Hi, our furniture customers keep asking for a robot to go with the paint booths we sell them, and I'd like it to be ours. What we need is a six-axis spray painting arm that bolts to the booth floor and swings the gun over chairs, doors and panels. I expect to build about 200 a year. It's a middle-priced machine: the buyer compares it with a good painter's wages, not with a car plant's robot, so watch the cost but don't make it flimsy.

It should reach 1.8 m from the centre of its first axis to the wrist and carry 6 kg of gun, with the weight centred up to 200 mm in front of the tool flange and 80 mm off to the side. Strokes run at 1 m/s and have to turn round at the end in half a second. It should swing at least 300° at the foot, so it can paint one piece while the next is hung behind it. Keep it under 200 kg, because that's what our fitters' hoist lifts. If the power drops, it must stay where it is. If the control goes wild, the big joints must come up against something solid before the arm damages itself.

It has to fit what we already have. Our floor frames lie flush with the floor and have four M16 anchors on a 280 mm square. The tool flange is ISO 9409-1-31.5-4-M5, and our guns clamp on a 12 mm pin. Seven 8 mm and two 6 mm hoses go from the floor to the gun. Supply is 220 V, 3.5 kW. Overspray gets everywhere and people hose the booth down, so IP54.

## Design

**What the arm has to hold up**

I start with the links. 170 mm from axis 1 to the shoulder, a 720 mm lower arm and a 940 mm forearm set 90 mm above the elbow axis give 170 + 720 + √(90² + 940²) = 1,834 mm to the wrist in a straight line. Axis 3 ends 4.5° short of that, which leaves 1,833 mm. The flange sits 110 mm beyond that, so the gun's centre can be √(310² + 80²) = 320 mm from axis 5.

Next come masses by link, estimated with drives: lower arm 21.5 kg, elbow 23, forearm and fork 8, tilt body 2.2, flange and gun bracket 1.7. At full stretch axis 2 holds (21.5 × 0.3 + 23 × 0.8 + 8 × 1.4 + 2.2 × 1.66 + 1.7 × 1.85 + 6 × 1.97) × 9.81 ≈ 540 N m. The same sum about axis 3 gives about 185 N m. Axis 5 holds 6 × 9.81 × 0.32 + 1.7 × 9.81 × 0.19 ≈ 22 N m, and axis 6 about 5.

Turning round from 1 m/s in half a second is 4 m/s². At full stretch the arm's inertia about axis 1 is about 88 kg m², and the gun is 2.14 m out, so axis 1 needs 88 × 4 / 2.14 ≈ 165 N m. Axis 2 needs about 68 × 4 / 1.97 ≈ 140 N m on top of its 540.

**Where the motors go**

I could keep the elbow's motor and reducer down at the shoulder and drive the elbow by a rod. They weigh 12.8 kg, so they cost axis 2 12.8 × 9.81 × 0.72 ≈ 90 N m where they are. A rod adds two bearings and limits the elbow's swing, and axis 2 can carry the 90 N m, so the drive stays in the elbow.

Axis 2 takes a 7.2 N m motor on a 121:1 cycloidal reducer: 7.2 × 121 × 0.8 = 697 N m, which I rate at 690. The 4.8 N m motor of axis 1 would give 465 there, which is too little. With 690 against 540 I need no balancing spring. Axis 3 has 2.4 N m on 121:1, or 230 N m; the next smaller motor, 1.27 N m, would give 123. Axis 1 has 4.8 N m through a 32:118 gear pair and a hollow 32.54:1 reducer, 120:1 in all, or 460 N m. The wrist has strain wave reducers: 63 N m on axis 4, 24 on axis 5 and 7.8 on axis 6. The short peaks are 1,225, 1,960, 690, 137, 54 and 23 N m.

Every motor has a spring-applied brake. Axis 5 has the least to spare among the loaded joints: 0.32 N m × 125 = 40 N m against 22.

**A one-sided arm**

A forked lower arm would support the elbow from both sides, but it needs a second bearing, and its other side would have to get past motor 2, which lies on the joint's axis. I hang the elbow on one side. The 41 kg beyond the arm sit 71 mm off reducer 2's output face and 114 mm off reducer 3's, which is a side moment of at most 41 × 9.81 × 0.114 ≈ 46 N m, or about 70 with the gun turned out sideways. A turn-round adds up to 165 N m from axis 1, and that drive's peak up to 1,225, so the moment ratings of both reducers' own bearings have to be confirmed with the supplier. So has that of reducer 1, which carries 540 + 62 × 9.81 × 0.17 ≈ 640 N m at rest from the arm and gun alone. The arm becomes a box with 7 mm walls, open at both ends, and the hoses run through it.

Twelve M10 screws on a 108 mm circle hold it to reducer 2. At 30 kN each and a friction of 0.15 they carry 12 × 30 × 0.15 × 54 ≈ 2,900 N m, against the 1,960 peak. A steel ring spreads the load of their heads over the aluminium.

The base is grey iron and the turret ductile iron, because the turret's lugs take the blows of axis 2. From axis 2 outward the castings are A356-T6, since each kilogram at the elbow costs axis 2 7 N m. The forearm is a 75 mm tube with a 61 mm bore. Even the whole 690 N m peak of axis 3 would stress it to 690 / 23.3 cm³ ≈ 30 MPa.

At 200 a year I sand cast all the housings. That asks for draft, 3 mm of stock on most machined faces, and pads wherever something bolts on. Seats that must line up are milled in the same casting. Shafts and flanges are turned, plates laser cut, stops milled, and the lead guides at the wrist printed in nylon. Motors, reducers, bearings, seals, belts and connectors are bought.

**Something solid at the ends**

Axis 1 has one bar on the base and one dog on the turret, which serve both ends of its ±165°. Axis 2 has two blocks and axis 3 has two dogs and one block. All meet rubber 1.5° past the working range. At the drives' peaks, leaving out gravity and impact, they see 1,225 / 0.16 = 7.7 kN, 1,960 / 0.131 = 15 kN and 690 / 0.1135 = 6.1 kN. Slots, shoulders and dowels take that push. On the dog of axis 1 the grip of the two screws also has to hold a twist of 7.7 kN × 31 mm ≈ 240 N m. At 50 kN each they hold 2 × 50 × 0.15 × 23 ≈ 345.

**Leads inside, hoses outside**

Over 330° a harness outside the foot would wrap round it, so the harness goes up the middle. Fourteen leads and earth wires pack into 22 mm and pass a sleeve with 32 mm bushes. A long loop in the base spreads the twist. Conduit then takes the leads for the elbow and the wrist through the lower arm.

I would like the hoses inside the forearm too. Eight round one make a bundle of 30 mm, but the hollow reducer of axis 4 leaves 22 mm. A reducer with a bore for hoses and leads together would put much more weight out on the arm. So the hoses run over the elbow, tied on, and only the wrist's leads and earth wire go through axis 4. Across axis 5 the flat leads of motor 6 lie coiled like a clock spring.

**Building and servicing it**

The turret is built round reducer 1 on a bench and lowered on the base. Then come reducer 2, its motor and stops, and the lower arm. The elbow is also built on a bench and goes on whole, followed by the forearm and the wrist. The harness is drawn in with its plugs on, then the remaining covers close, and the gun bracket goes on last. Three M12 threads take the slings. Notches and pin holes set the zeros.

Both belts sit behind covers and are tensioned by slotted motor plates. The cell that keeps the encoders' turn counts is behind the connector plate.

**Check against the brief**

Not yet in the model: the safety switches, deeper buffers with stronger stops, floor watch and purge asked for below. All four hold up its release.

- Reach 1.8 m: met, 1,833 mm.
- 6 kg at 200 and 80 mm: met on torque, except that axis 5 isn't shown: its 22 of 24 N m leave 2 for the hoses, whose pull has to be measured. If it is more, the axis needs a larger reducer. Motor 2 gives its full torque only up to about 2,000 rpm, or 99°/s; faster moves at full stretch must be short.
- 1 m/s, turning in half a second: axis 2 needs 680 of its 690 N m before its own rotor and the hoses are counted, so axes 2, 3 and 5 go briefly above their rated torque, within their peaks. Axis 1 at 150°/s gives 1 m/s only from 0.4 m outward, and a straight wrist must be avoided. The path is to be tested.
- 300° at the foot: the axis turns 330°, but hanging the next piece behind it is missed. The hoses run outside and need enough slack on the floor to follow it, which is to be tested. Whoever hangs the next piece stands within reach, so while the gate on that side is open, safety switches on axes 1 and 2 must cut the drives in time to stop the arm short of him. Where they trip has to be worked out from how far the arm runs on at full speed.
- Under 200 kg: met by estimate. With 39 kg for the base and 71 for the turret, the links add up to 166 kg, which the specification states. The first arm gets weighed.
- Stays put without power: met by the brakes' ratings on every axis.
- Solid ends: missed at full speed. The rubber takes a slow overrun. A full-speed blow at axis 1 is about ½ × 88 × 2.62² = 300 J, which crushes it; that is untested, and stops and buffers must be replaced after one. The buffers of axes 1 to 3 must become deep enough for such a blow and their stops strong enough, proven on the first arm; for that, axis 1 can give up 15° at each end. Even spread over those 15°, blow and drive together push with (300 / 0.26 + 1,225) / 0.16 ≈ 15 kN, twice the drive alone, and twist the dog with 15 × 31 ≈ 465 N m, for which it needs a second dowel. On a flush floor a runaway forward must meet its stop before the floor. Even with the forearm fully raised, the wrist, 47 mm in radius, touches down at 103°, where its centre is 495 + 720 cos 103° + 90 cos 23° − 940 sin 23° ≈ 49 mm up. So axis 2 works forward to 95° and meets its rubber at 96.5°. Crushed flat, 12 mm at a radius of 131, the rubber lets it go 5.3° further, to 102°, with the wrist still 30 mm clear. With the gun turned steeply up, the edge of the tilt cap hangs lowest, √(38² + 59²) ≈ 70 mm from axis 5, and clears the floor by only 77 − 70 = 7 mm. This costs 22 mm of reach at floor level, and a deeper buffer must not let the arm past 102° either. With the forearm lower, or the gun not turned up, the floor still comes first, which no stop on axis 2 can prevent, so the arm must be checked after such a strike. That stays missed: a safety-rated watch on the joint angles must stop the arm above the floor. The wrist has only software limits.
- Floor frame, tool flange, 12 mm pin: met, with four 18 mm holes on a 280 mm square, four M5 threads on a 31.5 mm circle round a 20 mm recess, and a 12 mm pin with 22 mm free.
- Nine hoses: there is a way for all of them. Whether they follow every pose of the wrist is to be tested.
- 220 V, 3.5 kW: to be tested. The motors' ratings add up to 4.35 kW, so they can't all run at full power together. The fastest path's draw has to be worked out, and the controller must cap it.
- IP54: to be tested. It covers splashes, not the jet of a hose, so the seals and the open motors 1 and 2 must also be proven against jets, or changed.
- Cost: not costed. Quotes at 200 a year have to be set against a painter's wages before release.

Nothing is purged, so the arm must not work in solvent vapour, yet furniture lacquers often give it off: that need is missed. All motor spaces, and the base with its sockets and cell, must be flushed and kept under clean air, with a pressure switch that cuts the power, and certified for such booths. The cell stays live when the power is cut, so its circuit to the encoders must be intrinsically safe. Motors 1 and 2 then need housings, for which 34 kg are left; whether they keep their rated torque without free air round them is to be tested.

Some weaknesses I accept. Outside hoses collect paint. A new belt for axis 4 means drawing the wrist's leads out first. Not accepted are some thick places in the turret and elbow castings, fed through thinner walls: the foundry must add feeders or chills, and I have the first castings X-rayed there.

design.py (build123d, millimetres) builds the pieces and their assembly, and ends with product, the parts list, where each made piece names the folder of its shop programs. Its other words: bodies: what moves as one, the first standing still; joins: how the copies of a body hold; joints: a tree, each at 0 in the pose drawn; couples: gears, screws, belts and cables; cables: drawn only; order: each copy with the way it comes from, and how far; show: about six seconds of the product at work; stands: false if it is held, hung or bolted down; mounted: what a wall, door or bench holds; yearly: how many are made in a year; spec: the ratings, loads, sizes and flows of such a product; drives: what moves each axis; tools: tool points with their payload; unit: two parts of one bought reducer or screw; tolerances: datums, sizes and fits that matter, by piece. Part 1 of 5:

FILE: design.py
"""Six-axis spray painting arm: 1.8 m reach, 6 kg payload, floor mounted."""
import math
from functools import cache
from typing import NamedTuple

from build123d import *

# ---------------------------------------------------------------- axes and pose
SHOULDER_REACH, SHOULDER_HEIGHT = 170, 495      # axis 1 to axis 2
ARM_LENGTH = 720                                # axis 2 to axis 3
ELBOW_OFFSET, FOREARM_LENGTH = 90, 940          # axis 3 to axis 4, and on to the wrist centre
FLANGE_DROP = 110                               # wrist centre to the tool flange
BASE_TURN, ARM_LEAN, FOREARM_DIP, TOOL_LEAN, TOOL_TURN = 3.5, 41, 5.5, 12, 5
# From the usual zero: arm upright, forearm square to it, tool in line. Axis 2 counts forward and axis 3 down.
# At 103 degrees of axis 2 the wrist is on the floor even with the forearm raised: the front stop holds the arm short of that with its rubber crushed
RANGES = {1: (-165, 165), 2: (-70, 95), 3: (-80, 70), 4: (-170, 170), 5: (-115, 115), 6: (-360, 360)}
OVERRUN = 1.5                                   # axes 1 to 3 meet a buffer, face on, this far past each end; the wrist's ends are the controller's

BASE = Rot(0, 0, BASE_TURN)                     # +x is the front of the base
TURRET = Location()                             # -y is the front of every link from here on
SHOULDER = (0, -SHOULDER_REACH, SHOULDER_HEIGHT)
ARM = Pos(SHOULDER) * Rot(-ARM_LEAN, 0, 0)
ELBOW = Pos((ARM * Pos(0, 0, ARM_LENGTH)).position) * Rot(FOREARM_DIP, 0, 0)
FORK = ELBOW * Pos(0, -FOREARM_LENGTH, ELBOW_OFFSET)
TILT = Pos(FORK.position) * Rot(TOOL_LEAN, 0, 0)
TOOL = TILT * Pos(0, 0, -FLANGE_DROP) * Rot(0, 0, TOOL_TURN)

# ---------------------------------------------------------------- shop standards
STOCK, DRAFT, BLEND, LEAD = 3, 1.5, 3, 0.5      # castings: machining stock, draft angle and inside radius; lead-in chamfer
PILOT_PLAY, BEARING_GRIP = 0.04, 0.01           # a spigot is this much under its seat, a shaft this much over its bearing's bore
BEARING_FLOAT = 0.3                             # a support bearing's outer ring slides in its seat, this far off the shoulder: the reducer locates the joint
KEY_PLAY = 0.1                                  # a stop is this much narrower than its slot
DIAMOND_GRIP, DIAMOND_PLAY = 0.01, 0.02         # a diamond pin is this much over its size where it is pressed in, and this much under across its lands
ZERO_KEY, ZERO_PIN = 5, 6                       # the key that drops into two notches, or the pin that passes two holes, where an axis is zeroed
GASKET, GASKET_GAP = 1, 0.8                     # flat rubber, free and squeezed
SPONGE, SPONGE_GAP = 1.5, 1                     # closed-cell sponge, likewise
DRILL_POINT, JIG_POINT = 140, 118               # on the mill and on the drill press
PITCH = {3: 0.5, 4: 0.7, 5: 0.8, 6: 1, 8: 1.25, 10: 1.5, 12: 1.75, 20: 1.5}
FINE = (20,)
TAP_DRILL = {3: 2.5, 4: 3.3, 5: 4.2, 6: 5, 8: 6.8, 10: 8.5, 12: 10.2, 20: 18.5}
CLEAR = {3: 3.4, 4: 4.5, 5: 5.5, 6: 6.6, 8: 9, 10: 11, 12: 13.5, 16: 18}
CAP_HEAD = {3: (5.5, 2.5), 4: (7, 3), 5: (8.5, 4), 6: (10, 5), 8: (13, 6), 10: (16, 8)}   # ISO 4762: head and key
WAYS = {"+X": (1, 0, 0), "-X": (-1, 0, 0), "+Y": (0, 1, 0), "-Y": (0, -1, 0), "+Z": (0, 0, 1), "-Z": (0, 0, -1)}
BEARING_6812, BEARING_6818 = (60, 78, 10), (90, 115, 13)                                  # bore, outside, width
CUT = Mode.SUBTRACT


class Holes(NamedTuple):
    """Like holes in one face. way points out of the face; sink is a counterbore's diameter and depth."""
    points: tuple
    way: str
    d: float
    depth: float
    tapped: bool = False
    blind: bool = False
    sink: tuple = (0, 0)
    reamed: bool = False


def tapped(points, way, size, depth, blind=True):
    return Holes(tuple(points), way, size, depth, True, blind)


def clear(points, way, size, depth, sink=(0, 0)):
    return Holes(tuple(points), way, CLEAR[size], depth, sink=sink)


def reamed(points, way, d, depth, blind=True):
    return Holes(tuple(points), way, d, depth, blind=blind, reamed=True)


def facing(way, origin=(0, 0, 0)):
    """A plane whose z points that way."""
    return Plane(origin, x_dir=(0, 1, 0) if way[1] == "X" else (1, 0, 0), z_dir=WAYS[way])


def polar(r, degrees):
    return r * math.cos(math.radians(degrees)), r * math.sin(math.radians(degrees))


def on(axis, level, spots):
    """Points on the face at that level of an axis; spots are the other two coordinates, in the order x, y, z."""
    k = "XYZ".index(axis)
    return tuple((*spot[:k], level, *spot[k:]) for spot in spots)


def circle_of(count, pcd, first=0, centre=(0, 0)):
    return [(centre[0] + u, centre[1] + v) for u, v in (polar(pcd / 2, first + 360 * k / count) for k in range(count))]


def corners_of(u, v, centre=(0, 0)):
    return [(centre[0] + a * u, centre[1] + b * v) for a, b in ((1, 1), (-1, 1), (-1, -1), (1, -1))]


def oblong(u0, u1, v0, v1, r=0):
    return [(u0, v0, r), (u1, v0, r), (u1, v1, r), (u0, v1, r)]


def both_sides(half, about=0):
    """An outline from one of its halves, mirrored in the first (0) or second (1) coordinate."""
    other = [((-p[0], p[1]) if about == 0 else (p[0], -p[1])) + tuple(p[2:]) for p in reversed(half) if p[about] != 0]
    return list(half) + other


def bends(outline):
    """For each corner (u, v, radius) of a closed outline: where its arc starts, its middle, where it ends, its radius (negative clockwise)."""
    out = []
    for before, corner, after in zip(outline[-1:] + outline[:-1], outline, outline[1:] + outline[:1]):
        p, r = Vector(*corner[:2]), corner[2] if len(corner) > 2 else 0
        a, b = (Vector(*before[:2]) - p).normalized(), (Vector(*after[:2]) - p).normalized()
        if not r:
            out.append((p, p, p, 0))
            continue
        half = math.acos(a.dot(b)) / 2
        out.append((p + a * (r / math.tan(half)), p + (a + b).normalized() * (r / math.sin(half) - r), p + b * (r / math.tan(half)), math.copysign(r, b.cross(a).Z)))
    return out


def sketch(outline, at=Plane.XY):
    """The face inside an outline of corners (u, v) or (u, v, radius); it looks along the plane's z."""
    turns, edges = bends(list(outline)), []
    for (start, middle, end, r), following in zip(turns, turns[1:] + turns[:1]):
        if r:
            edges.append(Edge.make_three_point_arc(start, middle, end))
        if (following[0] - end).length > 1e-6:
            edges.append(Edge.make_line(end, following[0]))
    face = Face(Wire(edges))
    return at.from_local_coords(face if face.normal_at().Z > 0 else -face)


def spin(profile, at=Plane.XY, mode=Mode.ADD):
    """Revolves a profile of (radius, z) about the plane's z."""
    return revolve(sketch(profile, Plane(at.origin, x_dir=at.x_dir, z_dir=-at.y_dir)), Axis(at.origin, at.z_dir), mode=mode)


def ring(outer, inner, z0, z1, at=Plane.XY, mode=Mode.ADD):
    return spin(oblong(inner / 2, outer / 2, z0, z1), at, mode)


def slab(outline, z0, z1, at=Plane.XY, mode=Mode.ADD):
    return extrude(sketch(outline, at.offset(z0)), z1 - z0, dir=at.z_dir, mode=mode)


def inset(outline, by):
    """The outline moved inward by so much."""
    outline = list(outline)
    hand = math.copysign(1, sum(p[0] * q[1] - q[0] * p[1] for p, q in zip(outline, outline[1:] + outline[:1])))
    out = []
    for before, corner, after, turn in zip(outline[-1:] + outline[:-1], outline, outline[1:] + outline[:1], bends(outline)):
        p = Vector(*corner[:2])
        a, b = (Vector(0, 0, hand).cross(way).normalized() for way in (p - Vector(*before[:2]), Vector(*after[:2]) - p))
        q = p + (a + b) * (by / (1 + a.dot(b)))
        out.append((q.X, q.Y, abs(turn[3]) - by * hand * math.copysign(1, turn[3]) if turn[3] else 0))
    return out


def drafted(outline, low, high, at=Plane.XY, edge=0, draft=DRAFT):
    """A solid that narrows from the plane (the parting) both ways, to low and high, its far edges rounded."""
    levels = sorted({low, 0, high})
    solid = Solid.make_loft([sketch(inset(outline, abs(z) * math.tan(math.radians(draft))), Plane.XY.offset(z)).outer_wire() for z in levels], ruled=True)
    if edge:
        solid = solid.fillet(edge, [e for e in solid.edges() if any(z and abs(e.position_at(0.5).Z - z) < 1e-4 for z in (low, high))])
    return solid.moved(at.location)


def seat_profile(steps):
    """A stepped bore from its mouth at z = 0 down: steps are (diameter, depth, lead-in at the step's mouth)."""
    profile, top = [(0, 0)], 0
    for d, depth, lead in steps:
        profile += [(d / 2 + lead, -top), (d / 2, -top - lead)] if lead else [(d / 2, -top)]
        profile.append((d / 2, -depth))
        top = depth
    return profile + [(0, -top)]


class Seat(NamedTuple):
    """A machined round face of that diameter at a point, with a stepped bore or a raw island in it."""
    at: tuple
    way: str
    face: float
    steps: tuple = ()
    island: float = 0


def cut_seat(seat, above=2 * STOCK):
    if seat.face:
        ring(seat.face, seat.island, 0, above, facing(seat.way, seat.at), CUT)
    if seat.steps:
        spin(seat_profile(seat.steps), facing(seat.way, seat.at), CUT)


def drill_size(holes):
    return TAP_DRILL[holes.d] if holes.tapped else round(holes.d - 0.2, 1) if holes.reamed else holes.d


def drilled_depth(holes):
    """How deep the drill's full diameter goes: three pitches past a blind thread, and 0.6 past a reamer."""
    return holes.depth + holes.blind * (3 * PITCH[holes.d] if holes.tapped else 0.6 * holes.reamed)


def cut_holes(*patterns, above=0):
    for holes in patterns:
        r, (sink, sunk) = holes.d / 2, holes.sink
        profile = [(0, above), (sink / 2, above), (sink / 2, -sunk), (r, -sunk)] if sink else [(0, above), (r, above)]
        profile = [p for k, p in enumerate(profile) if p not in profile[:k]] + [(r, -holes.depth)]
        if holes.blind and (holes.tapped or holes.reamed):
            r = drill_size(holes) / 2
            profile += [(r, -holes.depth), (r, -drilled_depth(holes))]
        profile.append((0, -drilled_depth(holes) - holes.blind * r / math.tan(math.radians(DRILL_POINT / 2))))
        tool = Solid.revolve(sketch(profile, Plane.XZ), 360, Axis.Z)
        add([tool.moved(facing(holes.way, p).location) for p in holes.points], mode=CUT)


class Notch(NamedTuple):
    """A zero mark in the face that looks that way; from the centre of its round end it runs out over the edge."""
    at: tuple
    way: str
    out: tuple
    depth: float
    length: float = 12


def cut_notch(notch):
    r = ZERO_KEY / 2
    slab([(-r, -r, r), (notch.length, -r), (notch.length, r), (-r, r, r)], -notch.depth, 1, Plane(notch.at, x_dir=notch.out, z_dir=WAYS[notch.way]), CUT)


# O-rings: bore and cord. Each lies inside the screw holes of its face, squeezed by a fifth
ORING_1, ORING_DECK, ORING_MOTOR_1 = (186, 2), (98, 2), (91, 2)
ORING_2, ORING_HUB, ORING_3, ORING_HEAD, ORING_6 = (164, 2), (88, 2), (161, 1.5), (72, 2), (43, 1)
GROOVE_WIDTH, GROOVE_DEPTH = 1.4, 0.8                   # in cords


def groove_size(oring):
    """Its outer and inner diameter, and its depth."""
    bore, cord = oring
    return bore + cord * (1 + GROOVE_WIDTH), bore + cord * (1 - GROOVE_WIDTH), cord * GROOVE_DEPTH


def oring_groove(oring, level, way):
    """In the face at that level, which looks up (1) or down (-1)."""
    outer, inner, depth = groove_size(oring)
    ring(outer, inner, level, level - way * depth, mode=CUT)


def in_groove(oring, level, way):
    return Pos(0, 0, level - way * groove_size(oring)[2] / 2)


ALONG_X, ALONG_Y = Plane.YZ, Plane(origin=(0, 0, 0), x_dir=(1, 0, 0), z_dir=(0, 1, 0))    # for turned shapes
FRONT = Plane.XZ                                                                          # outlines in x, z; its z is -y

# ================================================================ base
FOOT, FOOT_THICK, FOOT_CORNER, ANCHOR_SQUARE = 340, 20, 26, 280
BASE_TOP, BASE_R_LOW, BASE_R_TOP, BASE_WALL = 212, 158, 138, 9
DECK, DECK_UNDER, WELL_R = 150, 132, 122                # the deck that carries reducer 1
BOX_FACE, BOX_HALF, BOX_TOP = -178, 80, 134
BOX_ROOM = (62, 26, 118)                                # half width, floor and ceiling
SLEEVE_1, SLEEVE_1_COLLAR = (45, 38), 49                # cable sleeve through axis 1
CARRIER_1_PILOT, CARRIER_1_SPOTS = 93, circle_of(9, 120)
# The stop of axis 1 is a bar in a slot of the rear rib, screwed below where it is struck
STOP_1_FACE, STOP_1_FLOOR, STOP_1_RIB = -144, -137, (-116, 26)      # the rib: its inner face and half width
STOP_1_WIDTH, STOP_1_ENDS, STOP_1_LEVEL = 24, (143, 211), 199
STOP_1_SPOTS = [(0, 155), (0, 177)]
STOP_1_SLOT = oblong(-STOP_1_WIDTH / 2, STOP_1_WIDTH / 2, STOP_1_ENDS[0] - 1, BASE_TOP + 12, 8.5)
ZERO_1_ANGLE, ZERO_1_R = 135, 133
PLATE_SPOTS = corners_of(68, 38, (0, 72))

ANCHOR_HOLES = clear(on("Z", FOOT_THICK, corners_of(ANCHOR_SQUARE / 2, ANCHOR_SQUARE / 2)), "+Z", 16, FOOT_THICK)
FOOT_DOWELS = Holes(on("Z", 0, [(68, -158), (68, 158)]), "-Z", 10, FOOT_THICK + 2, reamed=True)
DECK_SEAT = Seat((0, 0, DECK), "+Z", 164, ((CARRIER_1_PILOT, 5, 1), (SLEEVE_1_COLLAR + 1, 9, 0), (SLEEVE_1[0], DECK - DECK_UNDER, LEAD)))
DECK_BELOW = Seat((0, 0, DECK_UNDER), "-Z", 156)
DECK_HOLES = clear(on("Z", DECK_UNDER, CARRIER_1_SPOTS), "-Z", 10, DECK - DECK_UNDER)
DECK_DOWEL_ANGLE = -20
DECK_DOWEL = reamed(on("Z", DECK, [polar(60, DECK_DOWEL_ANGLE)]), "+Z", 10, 10)
# Reducer 1 is filled and emptied at its lowest point, by a way from the base's side to the floor of its seat
GREASE_PORT, GREASE_STEP, GREASE_RISER = (-10, 146, 140.5), 88, 37
GREASE_THREAD = tapped([GREASE_PORT], "+Y", 8, 9)
GREASE_WAYS = [Holes((GREASE_PORT,), "+Y", TAP_DRILL[8], GREASE_PORT[1] - GREASE_STEP, blind=True),
               Holes(((GREASE_PORT[0], GREASE_STEP, GREASE_PORT[2]),), "+Y", 6, GREASE_STEP - GREASE_RISER + 3, blind=True),
               Holes(((GREASE_PORT[0], GREASE_RISER, DECK - DECK_SEAT.steps[0][1]),), "+Z", 6, 5, blind=True)]
WELL_DRAIN = Holes(((20, 145, DECK + 0.5),), "+Y", 8, 36, blind=True)      # its sole is lower than the well's floor
ZERO_BASE = Notch((*polar(ZERO_1_R, ZERO_1_ANGLE), BASE_TOP), "+Z", (*polar(1, ZERO_1_ANGLE), 0), 4)
# A lug under the deck faces the connector window, through which the harness clip and the earth wire are screwed on
HARNESS_FACE, HARNESS_LUG_THICK, HARNESS_LUG = -94, 12, oblong(-23, 23, 95, DECK, 4)
HARNESS_SEAT, EARTH_SEAT = (Seat((HARNESS_FACE, y, 104), "-X", 26) for y in (11, -11))
HARNESS_THREAD, EARTH_THREAD = (tapped([seat.at], "-X", size, HARNESS_LUG_THICK, blind=False) for seat, size in ((HARNESS_SEAT, 6), (EARTH_SEAT, 5)))
# A cover and its gasket close the foot, in a recess that keeps the screws' heads off the floor
FOOT_RECESS, FOOT_RECESS_DEPTH, FOOT_COVER_SPOTS = 326, 6, circle_of(12, 312, 15)
FOOT_COVER_SEAT = Seat((0, 0, 0), "-Z", 0, ((FOOT_RECESS, FOOT_RECESS_DEPTH, 0),))
FOOT_COVER_THREADS = tapped(on("Z", FOOT_RECESS_DEPTH, FOOT_COVER_SPOTS), "-Z", 4, 8.5)
PLATE_THREADS = tapped(on("X", BOX_FACE, PLATE_SPOTS), "-X", 5, 12)
STOP_1_THREADS = tapped(on("X", STOP_1_FLOOR, STOP_1_SPOTS), "-X", 10, STOP_1_RIB[0] - STOP_1_FLOOR + 1, blind=False)


@cache
def base_outside():
    with BuildPart() as body:
        add(drafted(oblong(-FOOT / 2, FOOT / 2, -FOOT / 2, FOOT / 2, FOOT_CORNER), 0, FOOT_THICK + STOCK, Plane.XY.offset(-STOCK), edge=3, draft=2))
        top, deck = BASE_TOP + STOCK, DECK + STOCK
        spin([(0, 10), (BASE_R_LOW + 8, 10), (BASE_R_LOW + 8, FOOT_THICK), (BASE_R_LOW, FOOT_THICK, 8), (BASE_R_TOP, top), (WELL_R + 3, top), (WELL_R, DECK - 3, 8),
              (80, DECK - 3, 3), (77, deck), (0, deck)])
        add(drafted(oblong(BOX_FACE - STOCK - 2.5, -100, -BOX_HALF + 1, BOX_HALF - 1, 9), 0, BOX_TOP + STOCK, Plane.XY.offset(-STOCK), edge=4, draft=1.2))
        fillet(body.edges(Select.NEW), 2 * BLEND)
        add(drafted(oblong(STOP_1_FACE - STOCK - 1.5, STOP_1_RIB[0] + 1, -STOP_1_RIB[1], STOP_1_RIB[1], 4), 0, top - BOX_ROOM[2], Plane.XY.offset(BOX_ROOM[2] - 1), draft=1.2))
    return body.part


@cache
def base_room():
    """The cored space under the deck and through the connector box; it runs out past both openings."""
    with BuildPart() as room:
        low, roof = BASE_R_LOW - BASE_WALL, DECK_UNDER + 2
        spin([(0, -STOCK - 1), (low + 1, -STOCK - 1), (low - 11, roof, 14), (76, roof, 3), (73, DECK_UNDER - STOCK), (19, DECK_UNDER - STOCK), (19, DECK + STOCK + 1), (0, DECK + STOCK + 1)])
        slab(oblong(-BOX_ROOM[0], BOX_ROOM[0], *BOX_ROOM[1:], 12), BOX_FACE - 12, -90, ALONG_X)
        slab(HARNESS_LUG, HARNESS_FACE - STOCK, HARNESS_FACE + HARNESS_LUG_THICK, ALONG_X, CUT)
        fillet(room.edges(Select.NEW).group_by(Axis.Z)[-1], BLEND)
    return room.part


def make_base():
    with BuildPart() as base:
        add(base_outside())
        add(base_room(), mode=CUT)
        slab(oblong(-FOOT, FOOT, -FOOT, FOOT), -2 * STOCK, 0, mode=CUT)
        ring(2 * BASE_R_LOW, 0, BASE_TOP, BASE_TOP + 2 * STOCK, mode=CUT)
        slab(oblong(-FOOT, FOOT, -1, BOX_TOP + 5), BOX_FACE - 20, BOX_FACE, ALONG_X, CUT)
        slab(oblong(-60, 60, STOP_1_ENDS[0] - 1, BASE_TOP + 5), STOP_1_FACE - 20, STOP_1_FACE, ALONG_X, CUT)
        slab(STOP_1_SLOT, STOP_1_FACE, STOP_1_FLOOR, ALONG_X, CUT)
        for seat in (DECK_SEAT, DECK_BELOW, HARNESS_SEAT, EARTH_SEAT, FOOT_COVER_SEAT):
            cut_seat(seat)
        oring_groove(ORING_DECK, DECK, 1)
        cut_notch(ZERO_BASE)
        cut_holes(ANCHOR_HOLES, FOOT_DOWELS, DECK_HOLES, DECK_DOWEL, EARTH_THREAD, HARNESS_THREAD, PLATE_THREADS, STOP_1_THREADS, GREASE_THREAD, *GREASE_WAYS, WELL_DRAIN, FOOT_COVER_THREADS)
    return base.part


# ================================================================ turret
TURRET_UNDER, TURRET_RIM, TURRET_R, TROUGH, DOME_TOP, DOME_R = 214, 260, 146, 242, 288, 103
GEAR_MODULE, GEAR_TEETH, PINION_TEETH, BACKLASH = 1.5, 118, 32, 0.12
MOTOR_1_ANGLE, MOTOR_1_FACE = 6, 298
MOTOR_1_SPOT = polar(GEAR_MODULE * (GEAR_TEETH + PINION_TEETH) / 2, MOTOR_1_ANGLE)
MOTOR_1_BLOCK_END, MOTOR_1_BLOCK_Z = MOTOR_1_SPOT[0] + 58, (222, MOTOR_1_FACE + 5)      # the block under motor 1, as cast
MOTOR_1_PAD = oblong(50, MOTOR_1_SPOT[0] + 60, MOTOR_1_SPOT[1] - 64, MOTOR_1_SPOT[1] + 64)
CASE_1_PILOT, CASE_1_SPOTS = 182, circle_of(8, 204, MOTOR_1_ANGLE + 22.5)      # the pinion's pocket lies midway between two of them
CHAMBER_ROOF, GEAR_BEARING_TOP = 266, 274
RING_R, RING_LEFT, RING_RIGHT = 112, -20, 33
CASE_2_PILOT, CASE_2_CIRCLE = 160, 180
CASE_2_SPOTS = circle_of(16, CASE_2_CIRCLE, 0, SHOULDER[1:])
NECK_FLARE = [(236, -88, 86, 51), (275, -90, 68, 48), (325, -100, 42, 42), (392, -116, 14, 13)]    # z, middle y, half width, half depth
LIFT_BOSS, LIFT_BOSS_END = (-82, 250), 146
# The stops of axis 2 stand on lugs, each with a shoulder behind it. Their frames lie on the lugs: x toward the arm's tab, z out of the face
TAB_HALF, BUFFER_2, STOP_2_SIZE, STOP_2_R, STOP_2_PITCH = 26, 12, (32, 42), 127, 20
STOP_SHOULDER = (14, 6)                                 # its width and height
STOP_2_SIDES = (-1, 1)                                  # back and forward
STOPS_2 = [Pos(SHOULDER) * Rot(end + side * OVERRUN, 0, 0) * facing("-X", (RING_LEFT, -side * (TAB_HALF + BUFFER_2 + STOP_2_SIZE[0] / 2), STOP_2_R)).location * Rot(0, 0, 90 - 90 * side)
           for side, end in zip(STOP_2_SIDES, RANGES[2])]
# The rear lug is short and its stop overhangs it, so that the spindle gets past to the hood's pad. The stop's foot follows the ring:
# its heel stands against a slanted shoulder and its toe on a dowel, and these two take the blow and its moment off the screws
STOP_2_FACE, REAR_HEEL, REAR_HEEL_ANGLE, REAR_TOE = STOP_2_SIZE[0] / 2, (-42, -58), 35, (52, -15)


def from_heel(*corners):
    """Corners counted out of the rear shoulder's face and along it."""
    return [(*tuple(Vector(u, v).rotate(Axis.Z, REAR_HEEL_ANGLE) + REAR_HEEL)[:2], r) for u, v, r in corners]


STOP_2_SPOTS = [[(3, -28.5), (-28, -44)], circle_of(2, STOP_2_PITCH, 90)]
STOP_2_PADS = [from_heel(*oblong(0, 145, -55, 45, 10.5)), oblong(-STOP_2_FACE, 36, -42, 42, 10.5)]
STOP_2_LUGS = [[(74, 6.5, 8), *from_heel((-STOP_SHOULDER[0], 30, 6), (-STOP_SHOULDER[0], -25, 6)), (10, -42, 20), (74, -32, 6)],
               oblong(-STOP_2_FACE - STOP_SHOULDER[0], STOP_2_FACE + 2, -STOP_2_SIZE[1] / 2 - 3, 62, 8)]
TOP_LUG_ANGLE, TOP_LUG_FACE, ZERO_2_R = -14, 14, 126    # axis 2 is zeroed here, by a pin through this lug into the arm's tab
DOG_FACE, DOG_FACE_TOP, DOG_LEVEL, DOG_SCREW_X = -136, 244, 230, 23
DOG_NOSE = (-155, 254, 11)                              # over the dog's middle: its tip, top and half width
HOOD_FLANGE, HOOD_SPOTS = oblong(-47, 47, -32, 62, 8), corners_of(40, 27, (0, 16))
NIPPLE, NIPPLE_THREAD, NIPPLE_DEPTH = Pos(SHOULDER) * Rot(56.25, 0, 0) * Pos(8.5, 0, RING_R), 8, 34     # grease passes between two screws to the gap behind reducer 2

TURRET_SEAT = Seat((0, 0, TURRET_UNDER), "-Z", 2 * TURRET_R + 8, ((CASE_1_PILOT, 20, 1),))
GEAR_BEARING_SEAT = Seat((0, 0, GEAR_BEARING_TOP - 11), "-Z", 104, ((BEARING_6812[1], 11 + BEARING_FLOAT, LEAD), (70, 13, 0), (50, DOME_TOP - GEAR_BEARING_TOP + 16, 0)))
SLEEVE_SEAL_SEAT = Seat((0, 0, DOME_TOP), "+Z", 0, ((55, 8, LEAD),))
MOTOR_1_SEAT = Seat((*MOTOR_1_SPOT, MOTOR_1_FACE), "+Z", 0, ((95, 6.6, LEAD),))      # the O-ring lies on its floor, under the motor's pilot
CASE_2_SEAT = Seat((RING_LEFT, *SHOULDER[1:]), "-X", 2 * RING_R + 8, ((CASE_2_PILOT, 30, 1),))
MOTOR_2_SEAT = Seat((RING_RIGHT, *SHOULDER[1:]), "+X", 2 * RING_R + 8, ((110, 7, LEAD), (52, 14, LEAD), (44, 24, 0)))
CASE_1_THREADS = tapped(on("Z", TURRET_UNDER, CASE_1_SPOTS), "-Z", 8, 16)
MOTOR_1_THREADS = tapped(on("Z", MOTOR_1_FACE, circle_of(4, 130, 45, MOTOR_1_SPOT)), "+Z", 8, 15)
CASE_2_HOLES = clear(on("X", RING_RIGHT, CASE_2_SPOTS), "+X", 8, RING_RIGHT - RING_LEFT, (14, 9))
MOTOR_2_THREADS = tapped(on("X", RING_RIGHT, circle_of(4, 145, 45, SHOULDER[1:])), "+X", 8, 15)
STOP_2_THREADS = tapped([tuple((stop * Pos(spot)).position) for stop, spots in zip(STOPS_2, STOP_2_SPOTS) for spot in spots], "-X", 10, 20)
STOP_2_DOWEL = reamed([tuple((STOPS_2[0] * Pos(REAR_TOE)).position)], "-X", 12, 16)
DOG_THREADS = tapped(on("Y", DOG_FACE, circle_of(2, 2 * DOG_SCREW_X, 0, (0, DOG_LEVEL))), "-Y", 10, 18)
DOG_DOWEL = reamed([(0, DOG_FACE, DOG_LEVEL)], "-Y", 12, 16)
HOOD_THREADS = tapped(on("Z", DOME_TOP, HOOD_SPOTS), "+Z", 5, 9)
VENT_THREAD = tapped(on("Z", DOME_TOP - 4, [polar(74, 145)]), "+Z", 6, DOME_TOP - CHAMBER_ROOF - 8, blind=False)
VENT_SEAT = Seat(VENT_THREAD.points[0], "+Z", 14)
LIFT_THREADS = [tapped(on("X", side * LIFT_BOSS_END, [LIFT_BOSS]), way, 12, 20) for side, way in ((1, "+X"), (-1, "-X"))]
LIFT_SEATS = [Seat(holes.points[0], holes.way, 40) for holes in LIFT_THREADS]
FIXTURE_THREADS = tapped(on("Z", TROUGH, [polar(TURRET_R - 29, degrees) for degrees in (55, 90, 140)]), "+Z", 8, TROUGH - TURRET_UNDER, blind=False)   # for the shop's fixture, then plugged
TROUGH_DRAIN = Holes(((-30, TURRET_R - 3, TROUGH + 3.5),), "+Y", 8, 28, blind=True)     # through the rim
ZERO_TURRET = Notch((*polar(ZERO_1_R, ZERO_1_ANGLE - 90), TURRET_UNDER), "-Z", (*polar(1, ZERO_1_ANGLE - 90), 0), 4)
ZERO_LUG_HOLE = reamed([tuple((Pos(SHOULDER) * Rot(TOP_LUG_ANGLE, 0, 0) * Pos(TOP_LUG_FACE, 0, ZERO_2_R)).position)], "+X", ZERO_PIN, TOP_LUG_FACE + 10, blind=False)


@cache
def turret_outside():
    with BuildPart() as body:
        under, (_, y, z) = TURRET_UNDER - STOCK, SHOULDER
        spin([(0, under), (TURRET_R - 6, under), (TURRET_R, TURRET_RIM, 5), (TURRET_R - 13, TURRET_RIM, 5), (TURRET_R - 20, TROUGH, 7), (DOME_R + 6, TROUGH, 7),
              (DOME_R, DOME_TOP - 2, 14), (0, DOME_TOP - 2)])
        slab(HOOD_FLANGE, DOME_TOP - 4, DOME_TOP + STOCK)
        left, right = RING_LEFT - STOCK, RING_RIGHT + STOCK
        spin([(0, left), (RING_R - 11, left), (RING_R - 9, left + 5), (RING_R - 0.5, left + 5, 3), (RING_R, 0), (RING_R - 1, right - 5, 4), (RING_R - 9, right - 5), (RING_R - 11, right), (0, right)],
             facing("+X", SHOULDER))
        add(drafted([(-135, 236), (-48, 236), (-63, z), (y, z), (y - 91, z - 58), (-160, 305, 120)], RING_LEFT + 4, RING_RIGHT - 6, ALONG_X, edge=5))
        fillet(body.edges(Select.NEW), BLEND)
        loft([Face(Wire(Edge.make_ellipse(a, b, facing("+Z", (0, middle, level))))) for level, middle, a, b in NECK_FLARE])
        add(drafted(oblong(MOTOR_1_SPOT[1] - 62, MOTOR_1_SPOT[1] + 62, *MOTOR_1_BLOCK_Z, 8), 0, MOTOR_1_BLOCK_END - 52, ALONG_X.offset(52), edge=4, draft=1.2))
        end = LIFT_BOSS_END + STOCK
        spin([(0, -end), (15, -end), (19, 0), (15, end), (0, end)], facing("+X", (0, *LIFT_BOSS)))
        add(drafted(oblong(-18, 18, RING_R - 10, RING_R + 27, 9), -10, TOP_LUG_FACE, ALONG_X, edge=3).moved(Pos(SHOULDER) * Rot(TOP_LUG_ANGLE, 0, 0)))
        fillet(body.edges(Select.NEW), 2 * BLEND)
        for stop, lug in zip(STOPS_2, STOP_2_LUGS):
            add(drafted(lug, -14, STOP_SHOULDER[1] - RING_LEFT, Plane(stop).offset(RING_LEFT), edge=2))
        add(drafted(oblong(DOG_NOSE[0], DOG_FACE, DOG_FACE_TOP - STOCK, DOG_NOSE[1], 4), -DOG_NOSE[2], DOG_NOSE[2], ALONG_X, edge=3))
    return body.part


@cache
def turret_room():
    """The cored gear chamber with the pinion's pocket."""
    with BuildPart() as room:
        r, boss = CASE_1_PILOT / 2, GEAR_BEARING_SEAT.at[2] - STOCK
        spin([(0, TURRET_UNDER - STOCK - 1), (r - STOCK, TURRET_UNDER - STOCK - 1), (r - STOCK, 229), (r + 2, 233.5), (r + 2, CHAMBER_ROOF + 4, 8), (52, CHAMBER_ROOF + 4, 4), (48, boss), (22, boss),
              (22, DOME_TOP + STOCK + 1), (0, DOME_TOP + STOCK + 1)])
        spin([(0, 232), (32, 232, 6), (32, MOTOR_1_FACE + 6), (0, MOTOR_1_FACE + 6)], facing("+Z", (*MOTOR_1_SPOT, 0)))
    return room.part


@cache
def shoulder_room():
    """The cored pocket for reducer 2."""
    with BuildPart() as room:
        r, floor = CASE_2_PILOT / 2 - STOCK, RING_LEFT + CASE_2_SEAT.steps[0][1] - STOCK
        spin([(0, RING_LEFT - STOCK - 1), (r, RING_LEFT - STOCK - 1), (r - 1, floor, 3), (18, floor), (18, RING_RIGHT + STOCK + 1), (0, RING_RIGHT + STOCK + 1)], facing("+X", SHOULDER))
    return room.part


def make_turret():
    with BuildPart() as turret:
        add(turret_outside())
        add([turret_room(), shoulder_room()], mode=CUT)
        for seat in (TURRET_SEAT, GEAR_BEARING_SEAT, SLEEVE_SEAL_SEAT, MOTOR_1_SEAT, MOTOR_2_SEAT, *LIFT_SEATS, VENT_SEAT):
            cut_seat(seat)
        cut_seat(CASE_2_SEAT, STOP_SHOULDER[1] + 1)
        for stop, pad in zip(STOPS_2, STOP_2_PADS):
            slab(pad, 0, STOP_SHOULDER[1] + 1, Plane(stop), CUT)
        slab(MOTOR_1_PAD, MOTOR_1_FACE, MOTOR_1_FACE + 8, mode=CUT)
        slab(inset(HOOD_FLANGE, -3), DOME_TOP, DOME_TOP + 8, mode=CUT)
        slab(oblong(-70, 70, TURRET_UNDER - 5, DOG_FACE_TOP), -DOG_FACE, -DOG_FACE + 20, FRONT, CUT)
        point = TAP_DRILL[6] / 2 / math.tan(math.radians(JIG_POINT / 2))
        spin(seat_profile([(6, NIPPLE_THREAD, 0), (TAP_DRILL[6], NIPPLE_DEPTH, 0)])[:-1] + [(0, -NIPPLE_DEPTH - point)], Plane(NIPPLE), CUT)
        cut_holes(CASE_1_THREADS, MOTOR_1_THREADS, CASE_2_HOLES, MOTOR_2_THREADS, STOP_2_THREADS, STOP_2_DOWEL, DOG_THREADS, DOG_DOWEL, HOOD_THREADS, VENT_THREAD, *LIFT_THREADS, TROUGH_DRAIN, ZERO_LUG_HOLE)
        cut_holes(FIXTURE_THREADS, above=2)
        cut_notch(ZERO_TURRET)
    return turret.part


# ================================================================ lower arm: z runs from axis 2 to axis 3
HUB_R, HUB_FACE, HUB_FLOOR, HEAD_R, HEAD_FACE, HEAD_FLOOR = 96, -65, -91, 81, -110, -130
ARM_WALL = 7
CARRIER_2_PILOT, HUB_CIRCLE, CARRIER_3_PILOT, HEAD_CIRCLE = 140, 108, 120, 90
CARRIER_2_SPOTS, HEAD_SPOTS = circle_of(12, HUB_CIRCLE, 15), circle_of(12, HEAD_CIRCLE, 15)
CARRIER_3_SPOTS = [(y, z + ARM_LENGTH) for y, z in HEAD_SPOTS]
# z, inner face x, outer face x, half depth, and the corner facet's size in x and y
ARM_FOOT_ROWS = [(-62, -88, -106, 62, 5, 5), (-30, -90, -113, 82, 5, 5), (10, -94, -131, 90, 6, 6), (50, -99, -155, 87, 10, 9), (95, -102, -185, 79, 28, 20), (135, -103, -210, 73, 54, 32)]
ARM_HEAD_ROWS = [(545, -110, -221, 58, 63, 24), (600, -112, -196, 58, 44, 19), (660, -113, -169, 63, 22, 12), (715, -114, -144, 73, 7, 6), (745, -115, -133, 69, 4, 4)]
ARM_LIPS = [oblong(-39, 39, 90, 131, 8), oblong(-33, 33, 550, 590, 8)]     # where the duct's back wall ends, in y and z
ARM_TAB = (116, 150, -45)                               # the tab that meets the stops of axis 2: from and to z, tip x
TAB_RIB = -136                                          # behind the tab a rib crosses the duct, as far as this
ARM_LUG = (-234, 438, 468, 50)                          # hose lug: tip x, from and to z, half length
CLIP_FACE, CLIP_SPOTS = -150, [(36, 92), (26, 620)]     # bosses for the conduit clips
STOP_3_PAD, STOP_3_FLOOR, STOP_3_BOSS = -105, -110, -128    # the stop of axis 3 stands in a slot of this pad
STOP_3_SIZE, STOP_3_R, STOP_3_PITCH = (24, 36), 116, 17
STOP_3_Z = ARM_LENGTH - STOP_3_R
STOP_3_SPOTS = circle_of(2, STOP_3_PITCH, 90, (0, STOP_3_Z))
STOP_3_SLOT = oblong(-STOP_3_SIZE[0] / 2, STOP_3_SIZE[0] / 2, STOP_3_Z - 30, STOP_3_Z + 30, 8.5)
EYE_X, EYE_TOP = -124, ARM_LENGTH + 92                  # the third lifting thread, above the centre of mass; the other two are on the turret
ZERO_3_R = 104                                          # axis 3 is zeroed by a pin through an ear behind the head
RING_THICK = 4                                          # steel rings spread the load of the hub's and the head's screws

HUB_SEAT = Seat((HUB_FACE, 0, 0), "+X", 2 * HUB_R + 4, ((CARRIER_2_PILOT, 6, 1),))
HEAD_SEAT = Seat((HEAD_FACE, 0, ARM_LENGTH), "+X", 2 * HEAD_R + 4, ((CARRIER_3_PILOT, 4, 1),))
HUB_OUTSIDE, HEAD_OUTSIDE = Seat((HUB_FLOOR, 0, 0), "-X", 130, island=80), Seat((HEAD_FLOOR, 0, ARM_LENGTH), "-X", 108, island=62)
HUB_HOLES = clear(on("X", HUB_FLOOR, CARRIER_2_SPOTS), "-X", 10, HUB_FACE - 6 - HUB_FLOOR)
HEAD_HOLES = clear(on("X", HEAD_FLOOR, CARRIER_3_SPOTS), "-X", 8, HEAD_FACE - 4 - HEAD_FLOOR)
# Grease plugs for reducers 2 and 3; in the shop the fixture's screws go through their holes
ARM_PLUG_THREADS = [tapped([(floor - STOCK, 0, z)], "-X", 8, seat.at[0] - seat.steps[0][1] - floor + STOCK, blind=False) for seat, floor, z in ((HUB_SEAT, HUB_FLOOR, 0), (HEAD_SEAT, HEAD_FLOOR, ARM_LENGTH))]
CLIP_THREADS = tapped(on("X", CLIP_FACE, CLIP_SPOTS), "-X", 6, 13)
ARM_EARTH_SEAT = Seat((HUB_FLOOR - 1, 0, 22), "-X", 27)
ARM_EARTH_THREAD = tapped([ARM_EARTH_SEAT.at], "-X", 5, 10.5)
HUB_DOWEL = HUB_HOLES._replace(points=on("X", HUB_FLOOR, [(HUB_CIRCLE / 2, 0)]), d=8, reamed=True)
HEAD_DOWEL = HEAD_HOLES._replace(points=on("X", HEAD_FLOOR, [(HEAD_CIRCLE / 2, ARM_LENGTH)]), d=6, reamed=True)
EYE_THREAD = tapped([(EYE_X, 0, EYE_TOP)], "+Z", 12, 22)
ZERO_TAB_HOLE = reamed([(ARM_TAB[2], 0, ZERO_2_R)], "+X", ZERO_PIN, 10)
ZERO_EAR_HOLE = reamed([(HEAD_FACE, ZERO_3_R, ARM_LENGTH)], "+X", ZERO_PIN, HEAD_FACE - HEAD_FLOOR, blind=False)
CLIP_SEATS = [Seat(point, "-X", 24) for point in CLIP_THREADS.points]
STOP_3_THREADS = tapped(on("X", STOP_3_FLOOR, STOP_3_SPOTS), "+X", 8, STOP_3_FLOOR - STOP_3_BOSS, blind=False)


def arm_section(z, inner, outer, half, facet_x, facet_y, corner=7):
    """Both flanks lean in from y = 0, where the mould parts."""
    lean, r = math.tan(math.radians(DRAFT)), min(corner, facet_y * 0.9)
    side = [(inner, 0), (inner - half * lean, half, r), (outer + facet_x + half * lean, half, 1.6 * r), (outer + (half - facet_y) * lean, half - facet_y, r), (outer, 0)]
    return sketch(both_sides(side, 1), Plane.XY.offset(z))


def arm_end(r, face, back, corner, z):
    """A round end of the arm; the stock on its face falls away from the parting."""
    with BuildPart() as end:
        spin([(0, face + 3 * STOCK), (r, face + 3 * STOCK), (r, back, corner), (0, back - 3)], facing("+X", (0, 0, z)))
        add(drafted(oblong(back - 20, face + STOCK + 2, z - r - 10, z + r + 10), -r - 5, r + 5, FRONT), mode=Mode.INTERSECT)
    return end.part


@cache
def arm_outside():
    with BuildPart() as body:
        loft([arm_section(*row) for row in ARM_FOOT_ROWS])
        loft([arm_section(*row) for row in (ARM_FOOT_ROWS[-1], ARM_HEAD_ROWS[0])], ruled=True)
        loft([arm_section(*row) for row in ARM_HEAD_ROWS])
        add([arm_end(HUB_R, HUB_FACE, -108, 7, 0), arm_end(HEAD_R, HEAD_FACE, HEAD_FLOOR - 2, 6, ARM_LENGTH)])
        add(drafted(oblong(-120, ARM_TAB[2] + STOCK, *ARM_TAB[:2], 4), -TAB_HALF, TAB_HALF, FRONT, edge=2))
        fillet(body.edges(Select.NEW), 2 * BLEND)
        add(drafted(oblong(ARM_LUG[0], -190, *ARM_LUG[1:3], 6), -ARM_LUG[3], ARM_LUG[3], FRONT, edge=3))
        fillet(body.edges(Select.NEW), 2 * BLEND)
        add(drafted(oblong(-125, STOP_3_PAD, STOP_3_Z - 19, STOP_3_Z + 19, 3), -26, 26, FRONT, edge=1.5))
        fillet(body.edges(Select.NEW), BLEND)
        add(drafted(oblong(EYE_X - 13, EYE_X + 13, ARM_LENGTH + 60, EYE_TOP + STOCK, 4), -18, 18, FRONT, edge=3))
        loft([sketch(oblong(HEAD_FLOOR + lean, HEAD_FACE - 1 - lean, -ARM_LENGTH - half, -ARM_LENGTH + half, 4), ALONG_Y.offset(y)) for y, lean, half in ((62, 0, 32), (ZERO_3_R + 9, 1.5, 9))])
    return body.part


@cache
def arm_room():
    """The cored duct: it comes out through both sloping faces, and is open to the screws of the hub."""
    with BuildPart() as room:
        rows = [(z, inner - ARM_WALL, outer + ARM_WALL, half - ARM_WALL, fx - 6, fy - 3) for z, inner, outer, half, fx, fy in (ARM_FOOT_ROWS[-1], ARM_HEAD_ROWS[0])]
        low, high = (20, -108, -203, 66, 48, 29), (690, -122, -216, 48, 57, 21)
        loft([arm_section(*row, corner=9) for row in (low, *rows, high)], ruled=True)
        for lip in ARM_LIPS:
            slab(lip, -240, -180, ALONG_X)
        spin([(0, HUB_FLOOR - STOCK), (68, HUB_FLOOR - STOCK, 3), (70, -200), (0, -200)], ALONG_X)
        spin([(0, HEAD_FLOOR - STOCK), (56, HEAD_FLOOR - STOCK, 2), (57, -200), (0, -200)], facing("+X", (0, 0, ARM_LENGTH)))
        spin([(0, -100), (60, -100), (58, HEAD_FLOOR - STOCK + 0.5), (0, HEAD_FLOOR - STOCK + 0.5)], facing("+X", (0, 0, ARM_LENGTH)), CUT)
        for y, z in CLIP_SPOTS:
            spin([(0, -100), (11, -100), (10, CLIP_FACE - STOCK), (0, CLIP_FACE - STOCK)], facing("+X", (0, y, z)), CUT)
            slab(oblong(y, y + 50, z - 5, z + 5), CLIP_FACE + 2, -100, ALONG_X, CUT)
        slab(oblong(-13, 13, STOP_3_Z - 19, STOP_3_Z + 19, 6), STOP_3_BOSS, -100, ALONG_X, CUT)
        slab(oblong(TAB_RIB, -90, ARM_TAB[0] - 4, ARM_TAB[1] + 4, 10), -90, 90, FRONT, CUT)
    return room.part


def make_lower_arm():
    with BuildPart() as arm:
        add(arm_outside())
        add(arm_room(), mode=CUT)
        for seat in (HUB_SEAT, HEAD_SEAT, HUB_OUTSIDE, HEAD_OUTSIDE, ARM_EARTH_SEAT, *CLIP_SEATS):
            cut_seat(seat)
        slab(oblong(-30, 30, ARM_TAB[0] - 5, ARM_TAB[1] + 5), ARM_TAB[2], 0, ALONG_X, CUT)
        slab(STOP_3_SLOT, STOP_3_FLOOR, STOP_3_PAD + 1, ALONG_X, CUT)
        slab(oblong(EYE_X - 20, EYE_X + 20, -25, 25), EYE_TOP, EYE_TOP + 2 * STOCK, mode=CUT)
        cut_holes(HUB_HOLES, HEAD_HOLES, HUB_DOWEL, HEAD_DOWEL, CLIP_THREADS, STOP_3_THREADS, ARM_EARTH_THREAD, *ARM_PLUG_THREADS, EYE_THREAD, ZERO_TAB_HOLE, ZERO_EAR_HOLE)
    return arm.part


# ================================================================ elbow: origin on axis 3
DRUM_R, DRUM_LEFT, DRUM_RIGHT, DRUM_ROOM_R, MOTOR_3_FACE = 94, -64, 128, 78, -12
HOUSE_HALF, HOUSE_TOP, HOUSE_FRONT, HOUSE_BACK, HOUSE_WALL = 62, 228, -240, -45, 8
HOUSE_TOP_HALF, HOUSE_EAVES, HOUSE_EDGE = 41, 194, 5
NOSE_R, NOSE_END, REDUCER_4_FACE = 72, -273, -218
MOTOR_4_Z, MOTOR_4_PLATE_FACE = ELBOW_OFFSET + 87.5, -176
PAD_TOP, PAD_HALF, PAD_YS, PAD_SCREW_X = 234, 52, (-174, -94), 45
PAD_CAST_TOP = PAD_TOP + 3.5
CONDUIT_BOSS, CONDUIT_BOSS_R, CONDUIT_BOSS_FACE = (-92, 166), 41, -74
CASE_3_PILOT, CASE_3_SPOTS = 160, circle_of(16, 175, 11.25)
AXIS_4 = (0, ELBOW_OFFSET)
CASE_4_CIRCLE = 102
REDUCER_4_SPOTS = circle_of(12, CASE_4_CIRCLE, 15, AXIS_4)
MOTOR_4_PLATE_SPOTS = corners_of(42, 12, (0, MOTOR_4_Z - 6))
REAR_FACE_FROM, REAR_SPOTS = 100, both_sides([(57, 122), (57, 184), (28, 223.5)])
DRUM_SPOTS = circle_of(6, 169, 0)
GLAND_PITCH = 44

GLAND_SPOTS = corners_of(GLAND_PITCH / 2, GLAND_PITCH / 2, CONDUIT_BOSS)
# The dogs of axis 3 stand on pads, each with a shoulder behind it. Their frames lie on the pads: x away from the stop, z out of the face
BUMPER_SIZE, BUMPER_R, BUMPER_PITCH = (36, 28), 113, 17
BUMPER_LEAD, BUMPER_ANGLE = 12, 18.5                    # the striking face leads a radius by so much, and meets the buffer at this angle to the arm
BUMPER_SIDES = (-1, 1)                                  # for the upper and the lower end
BUMPERS = [Rot(180 - end - side * (BUMPER_ANGLE + OVERRUN), 0, 0) * facing("-X", (DRUM_LEFT, side * (BUMPER_SIZE[0] / 2 - BUMPER_LEAD), BUMPER_R)).location * Rot(0, 0, 90 - 90 * side)
           for side, end in zip(BUMPER_SIDES, RANGES[3])]
BUMPER_SPOTS = circle_of(2, BUMPER_PITCH)
BUMPER_PAD_EDGE = BUMPER_SIZE[1] / 2 + 2.5
BUMPER_PAD = oblong(-44, BUMPER_SIZE[0] / 2, -30, 30, 10.5)
# Belt 4 is slipped on, seen and tensioned through a window in the right wall
BELT_FACE, BELT_PAD, BELT_WINDOW = 66, oblong(-212, -108, 58, 154, 9), oblong(-198, -122, 72, 140, 8)
BELT_COVER_SPOTS = corners_of(45, 41, (-160, 106)) + [(-160, 65), (-160, 147)]
PLUG_FACE = -254

CASE_3_SEAT = Seat((DRUM_LEFT, 0, 0), "-X", 2 * DRUM_R + 6, ((CASE_3_PILOT, 30, LEAD),))
DRUM_END = Seat((DRUM_RIGHT, 0, 0), "+X", 2 * DRUM_R + 6)
MOTOR_3_SEAT = Seat((MOTOR_3_FACE, 0, 0), "+X", 124, ((70, 4, LEAD), (47, 11, LEAD), (38, 23, 0)))
NOSE_SEAT = Seat((0, NOSE_END, ELBOW_OFFSET), "-Y", 2 * NOSE_R + 4, ((BEARING_6818[1], 14 + BEARING_FLOAT, 1), (111, REDUCER_4_FACE - NOSE_END, 0), (85, REDUCER_4_FACE - NOSE_END + 16, LEAD)))
GLAND_SEAT = Seat((CONDUIT_BOSS_FACE, *CONDUIT_BOSS), "-X", 2 * CONDUIT_BOSS_R + 4, ((34, 24, 1),))
PLUG_SEAT = Seat((0, PLUG_FACE, MOTOR_4_Z + 6), "-Y", 20)
CASE_3_THREADS = tapped(on("X", DRUM_LEFT, CASE_3_SPOTS), "-X", 8, 18)
MOTOR_3_THREADS = tapped(on("X", MOTOR_3_FACE, circle_of(4, 90, 45)), "+X", 5, 14)
DRUM_THREADS = tapped(on("X", DRUM_RIGHT, DRUM_SPOTS), "+X", 5, 13)
REDUCER_4_THREADS = tapped(on("Y", REDUCER_4_FACE, REDUCER_4_SPOTS), "-Y", 4, 13, blind=False)
MOTOR_4_PLATE_THREADS = tapped(on("Y", MOTOR_4_PLATE_FACE, MOTOR_4_PLATE_SPOTS), "+Y", 6, 14)
REAR_THREADS = tapped(on("Y", HOUSE_BACK, REAR_SPOTS), "+Y", 4, 10)
GLAND_THREADS = tapped(on("X", CONDUIT_BOSS_FACE, GLAND_SPOTS), "-X", 5, 11)
PAD_THREADS = tapped(on("Z", PAD_TOP, [(s * PAD_SCREW_X, y) for y in PAD_YS for s in (1, -1)]), "+Z", 6, 11)
BUMPER_THREADS = tapped([tuple((dog * Pos(spot)).position) for dog in BUMPERS for spot in BUMPER_SPOTS], "-X", 8, 18)
BELT_COVER_THREADS = tapped(on("X", BELT_FACE, BELT_COVER_SPOTS), "+X", 4, 8)
ZERO_PAD_HOLE = reamed([(DRUM_LEFT, ZERO_3_R, 0)], "-X", ZERO_PIN, 10)
ZERO_NOSE = Notch((NOSE_R - 5, NOSE_END, ELBOW_OFFSET), "-Y", (1, 0, 0), 6)
# Grease plugs for reducer 3; in the shop the fixture's screws go through their holes
DRUM_PLUG_THREADS = tapped(on("X", MOTOR_3_FACE - 4, circle_of(2, 138, 90)), "+X", 8, 13, blind=False)
MOTOR_4_PLATE_SEATS = [Seat(point, "+Y", 21) for point in MOTOR_4_PLATE_THREADS.points]
PLUG_THREAD = tapped([PLUG_SEAT.at], "-Y", 6, 24, blind=False)


def house_section(wall, bottom, corner):
    """The elbow's gabled section in x, z; the roof falls away from x = 0, where the mould parts."""
    return both_sides([(HOUSE_HALF - wall, bottom), (HOUSE_HALF - wall, HOUSE_EAVES - wall / 3, corner), (HOUSE_TOP_HALF - wall / 2, HOUSE_TOP - wall, corner), (0, HOUSE_TOP + 1 - wall)])


@cache
def elbow_outside():
    with BuildPart() as body:
        slab(house_section(0, -70, 8), -HOUSE_BACK - 10, -HOUSE_FRONT + 10, FRONT)
        side = [(HOUSE_FRONT, 250), (HOUSE_FRONT, 28, 20), (-40, -36), (HOUSE_BACK + STOCK + 2, 60), (HOUSE_BACK + STOCK + 2, 250)]
        add(drafted(side, -HOUSE_HALF - 5, HOUSE_HALF + 5, ALONG_X), mode=Mode.INTERSECT)
        fillet([e for e in body.edges() if e.bounding_box().min.Y < HOUSE_FRONT + 3 and e.bounding_box().max.Y < -HOUSE_HALF - 30 and abs(e.center().X) > 1], HOUSE_EDGE)
        left, right = DRUM_LEFT - STOCK, DRUM_RIGHT + STOCK
        spin([(0, left), (DRUM_R, left), (DRUM_R + 1.5, 0), (DRUM_R - 2, right), (0, right)], ALONG_X)
        spin([(0, NOSE_END - STOCK - 2), (NOSE_R - 1, NOSE_END - STOCK), (NOSE_R, -228, 6), (HOUSE_HALF - 8, -196), (0, -196)], facing("+Y", (0, 0, ELBOW_OFFSET)))
        fillet(body.edges(Select.NEW), 2 * BLEND)
        spin([(0, PLUG_FACE - 3), (27, PLUG_FACE - 1, 7), (32, HOUSE_FRONT + 4), (0, HOUSE_FRONT + 4)], facing("+Y", (0, 0, MOTOR_4_Z)))
        fillet(body.edges(Select.NEW), 2 * BLEND)
        for y in PAD_YS:
            add(drafted(oblong(y - 24, y + 24, HOUSE_EAVES, PAD_CAST_TOP, 4), -PAD_HALF, PAD_HALF, ALONG_X, edge=2))
        spin([(0, CONDUIT_BOSS_FACE - STOCK), (CONDUIT_BOSS_R - 1, CONDUIT_BOSS_FACE - STOCK), (CONDUIT_BOSS_R + 1, -30), (0, -30)], facing("+X", (0, *CONDUIT_BOSS)))
        fillet(body.edges(Select.NEW), 2 * BLEND)
        for dog, side, ahead in zip(BUMPERS, BUMPER_SIDES, (17, 2)):
            pad = oblong(-BUMPER_SIZE[0] / 2 - ahead, BUMPER_SIZE[0] / 2 + STOP_SHOULDER[0], -side * BUMPER_PAD_EDGE, side * 34, 5)
            add(drafted(pad, 0, STOP_SHOULDER[1] - DRUM_LEFT, Plane(dog).offset(DRUM_LEFT), edge=1.5))
        add(drafted(BELT_PAD, 0, STOCK + 8, ALONG_X.offset(BELT_FACE - 8), edge=2))
    return body.part


@cache
def elbow_room():
    """One core for the motor rooms, the nose and the pocket of reducer 3; it runs out past each opening."""
    with BuildPart() as room:
        slab(house_section(HOUSE_WALL + 1, -70, 6), -HOUSE_BACK - 8, -HOUSE_FRONT, FRONT)
        wall = REDUCER_4_FACE + 12
        side = [(HOUSE_FRONT + 10, 250), (HOUSE_FRONT + 10, 156, 5), (wall, 152, 5), (wall, 30, 8), (-98, -4, 6), (-98, 24, 40), (-73, 69, 40), (HOUSE_BACK - 10, 82, 6), (HOUSE_BACK - 10, 114),
                (HOUSE_BACK + 10, 114), (HOUSE_BACK + 10, 250)]
        slab(side, -HOUSE_HALF, HOUSE_HALF, ALONG_X, Mode.INTERSECT)
        for s in (1, -1):   # ribs that carry the plate of motor 4
            slab(oblong(s * 33, s * 70, MOTOR_4_Z - 28, MOTOR_4_Z + 16, 6), -MOTOR_4_PLATE_FACE + 3, 1 - wall, FRONT, CUT)
        for point in MOTOR_4_PLATE_THREADS.points:
            ring(17, 0, -5, STOCK, facing("+Y", point), CUT)
        slab(oblong(-15, 19, -14, 30, 6), -27, 0, Plane(BUMPERS[1]), CUT)      # metal round the threads of the front dog
        slab(BELT_WINDOW, 0, BELT_FACE + STOCK + 1, ALONG_X)
        floor, pocket = MOTOR_3_FACE + STOCK, DRUM_LEFT + CASE_3_SEAT.steps[0][1] + 1.5
        spin([(0, DRUM_LEFT - STOCK - 1), (CASE_3_PILOT / 2 - STOCK, DRUM_LEFT - STOCK - 1), (CASE_3_PILOT / 2 - STOCK - 1, pocket + 4, 2), (60, pocket + 4, 2), (56, pocket), (15, pocket), (15, floor), (58, floor), (62, floor - 7, 4),
              (DRUM_ROOM_R + 7, floor - 7, 10), (DRUM_ROOM_R + 6, 92, 10), (DRUM_ROOM_R, 104, 10), (DRUM_ROOM_R, DRUM_RIGHT + STOCK + 1), (0, DRUM_RIGHT + STOCK + 1)], ALONG_X)
        slab([(-140, 40, 10), (-50, 10, 10), (-30, 50, 10), (-70, 120, 10), (-140, 120, 10)], 0, HOUSE_HALF - HOUSE_WALL - 3, ALONG_X)
        spin([(0, NOSE_END - STOCK - 3), (52.5, NOSE_END - STOCK - 3), (52.5, REDUCER_4_FACE - STOCK, 3), (39.5, REDUCER_4_FACE - STOCK), (39.5, -190), (0, -190)], facing("+Y", (0, 0, ELBOW_OFFSET)))
    return room.part


def make_elbow_housing():
    with BuildPart() as elbow:
        add(elbow_outside())
        add(elbow_room(), mode=CUT)
        for seat in (DRUM_END, MOTOR_3_SEAT, NOSE_SEAT, GLAND_SEAT, PLUG_SEAT, *MOTOR_4_PLATE_SEATS):
            cut_seat(seat)
        cut_seat(CASE_3_SEAT, STOP_SHOULDER[1] + 1)
        for dog in BUMPERS:
            slab(BUMPER_PAD, 0, STOP_SHOULDER[1] + 1, Plane(dog), CUT)
        slab(inset(BELT_PAD, -1), BELT_FACE, BELT_FACE + 2 * STOCK, ALONG_X, CUT)
        cut_notch(ZERO_NOSE)
        slab(oblong(-80, 80, REAR_FACE_FROM, PAD_TOP + 6), -HOUSE_BACK - 10, -HOUSE_BACK, FRONT, CUT)
        slab(oblong(-70, 70, HOUSE_FRONT, HOUSE_BACK), PAD_TOP, PAD_TOP + 6, mode=CUT)
        cut_holes(CASE_3_THREADS, MOTOR_3_THREADS, DRUM_THREADS, REDUCER_4_THREADS, MOTOR_4_PLATE_THREADS, REAR_THREADS, GLAND_THREADS, PAD_THREADS, BUMPER_THREADS, PLUG_THREAD,
                  DRUM_PLUG_THREADS, BELT_COVER_THREADS, ZERO_PAD_HOLE)
    return elbow.part
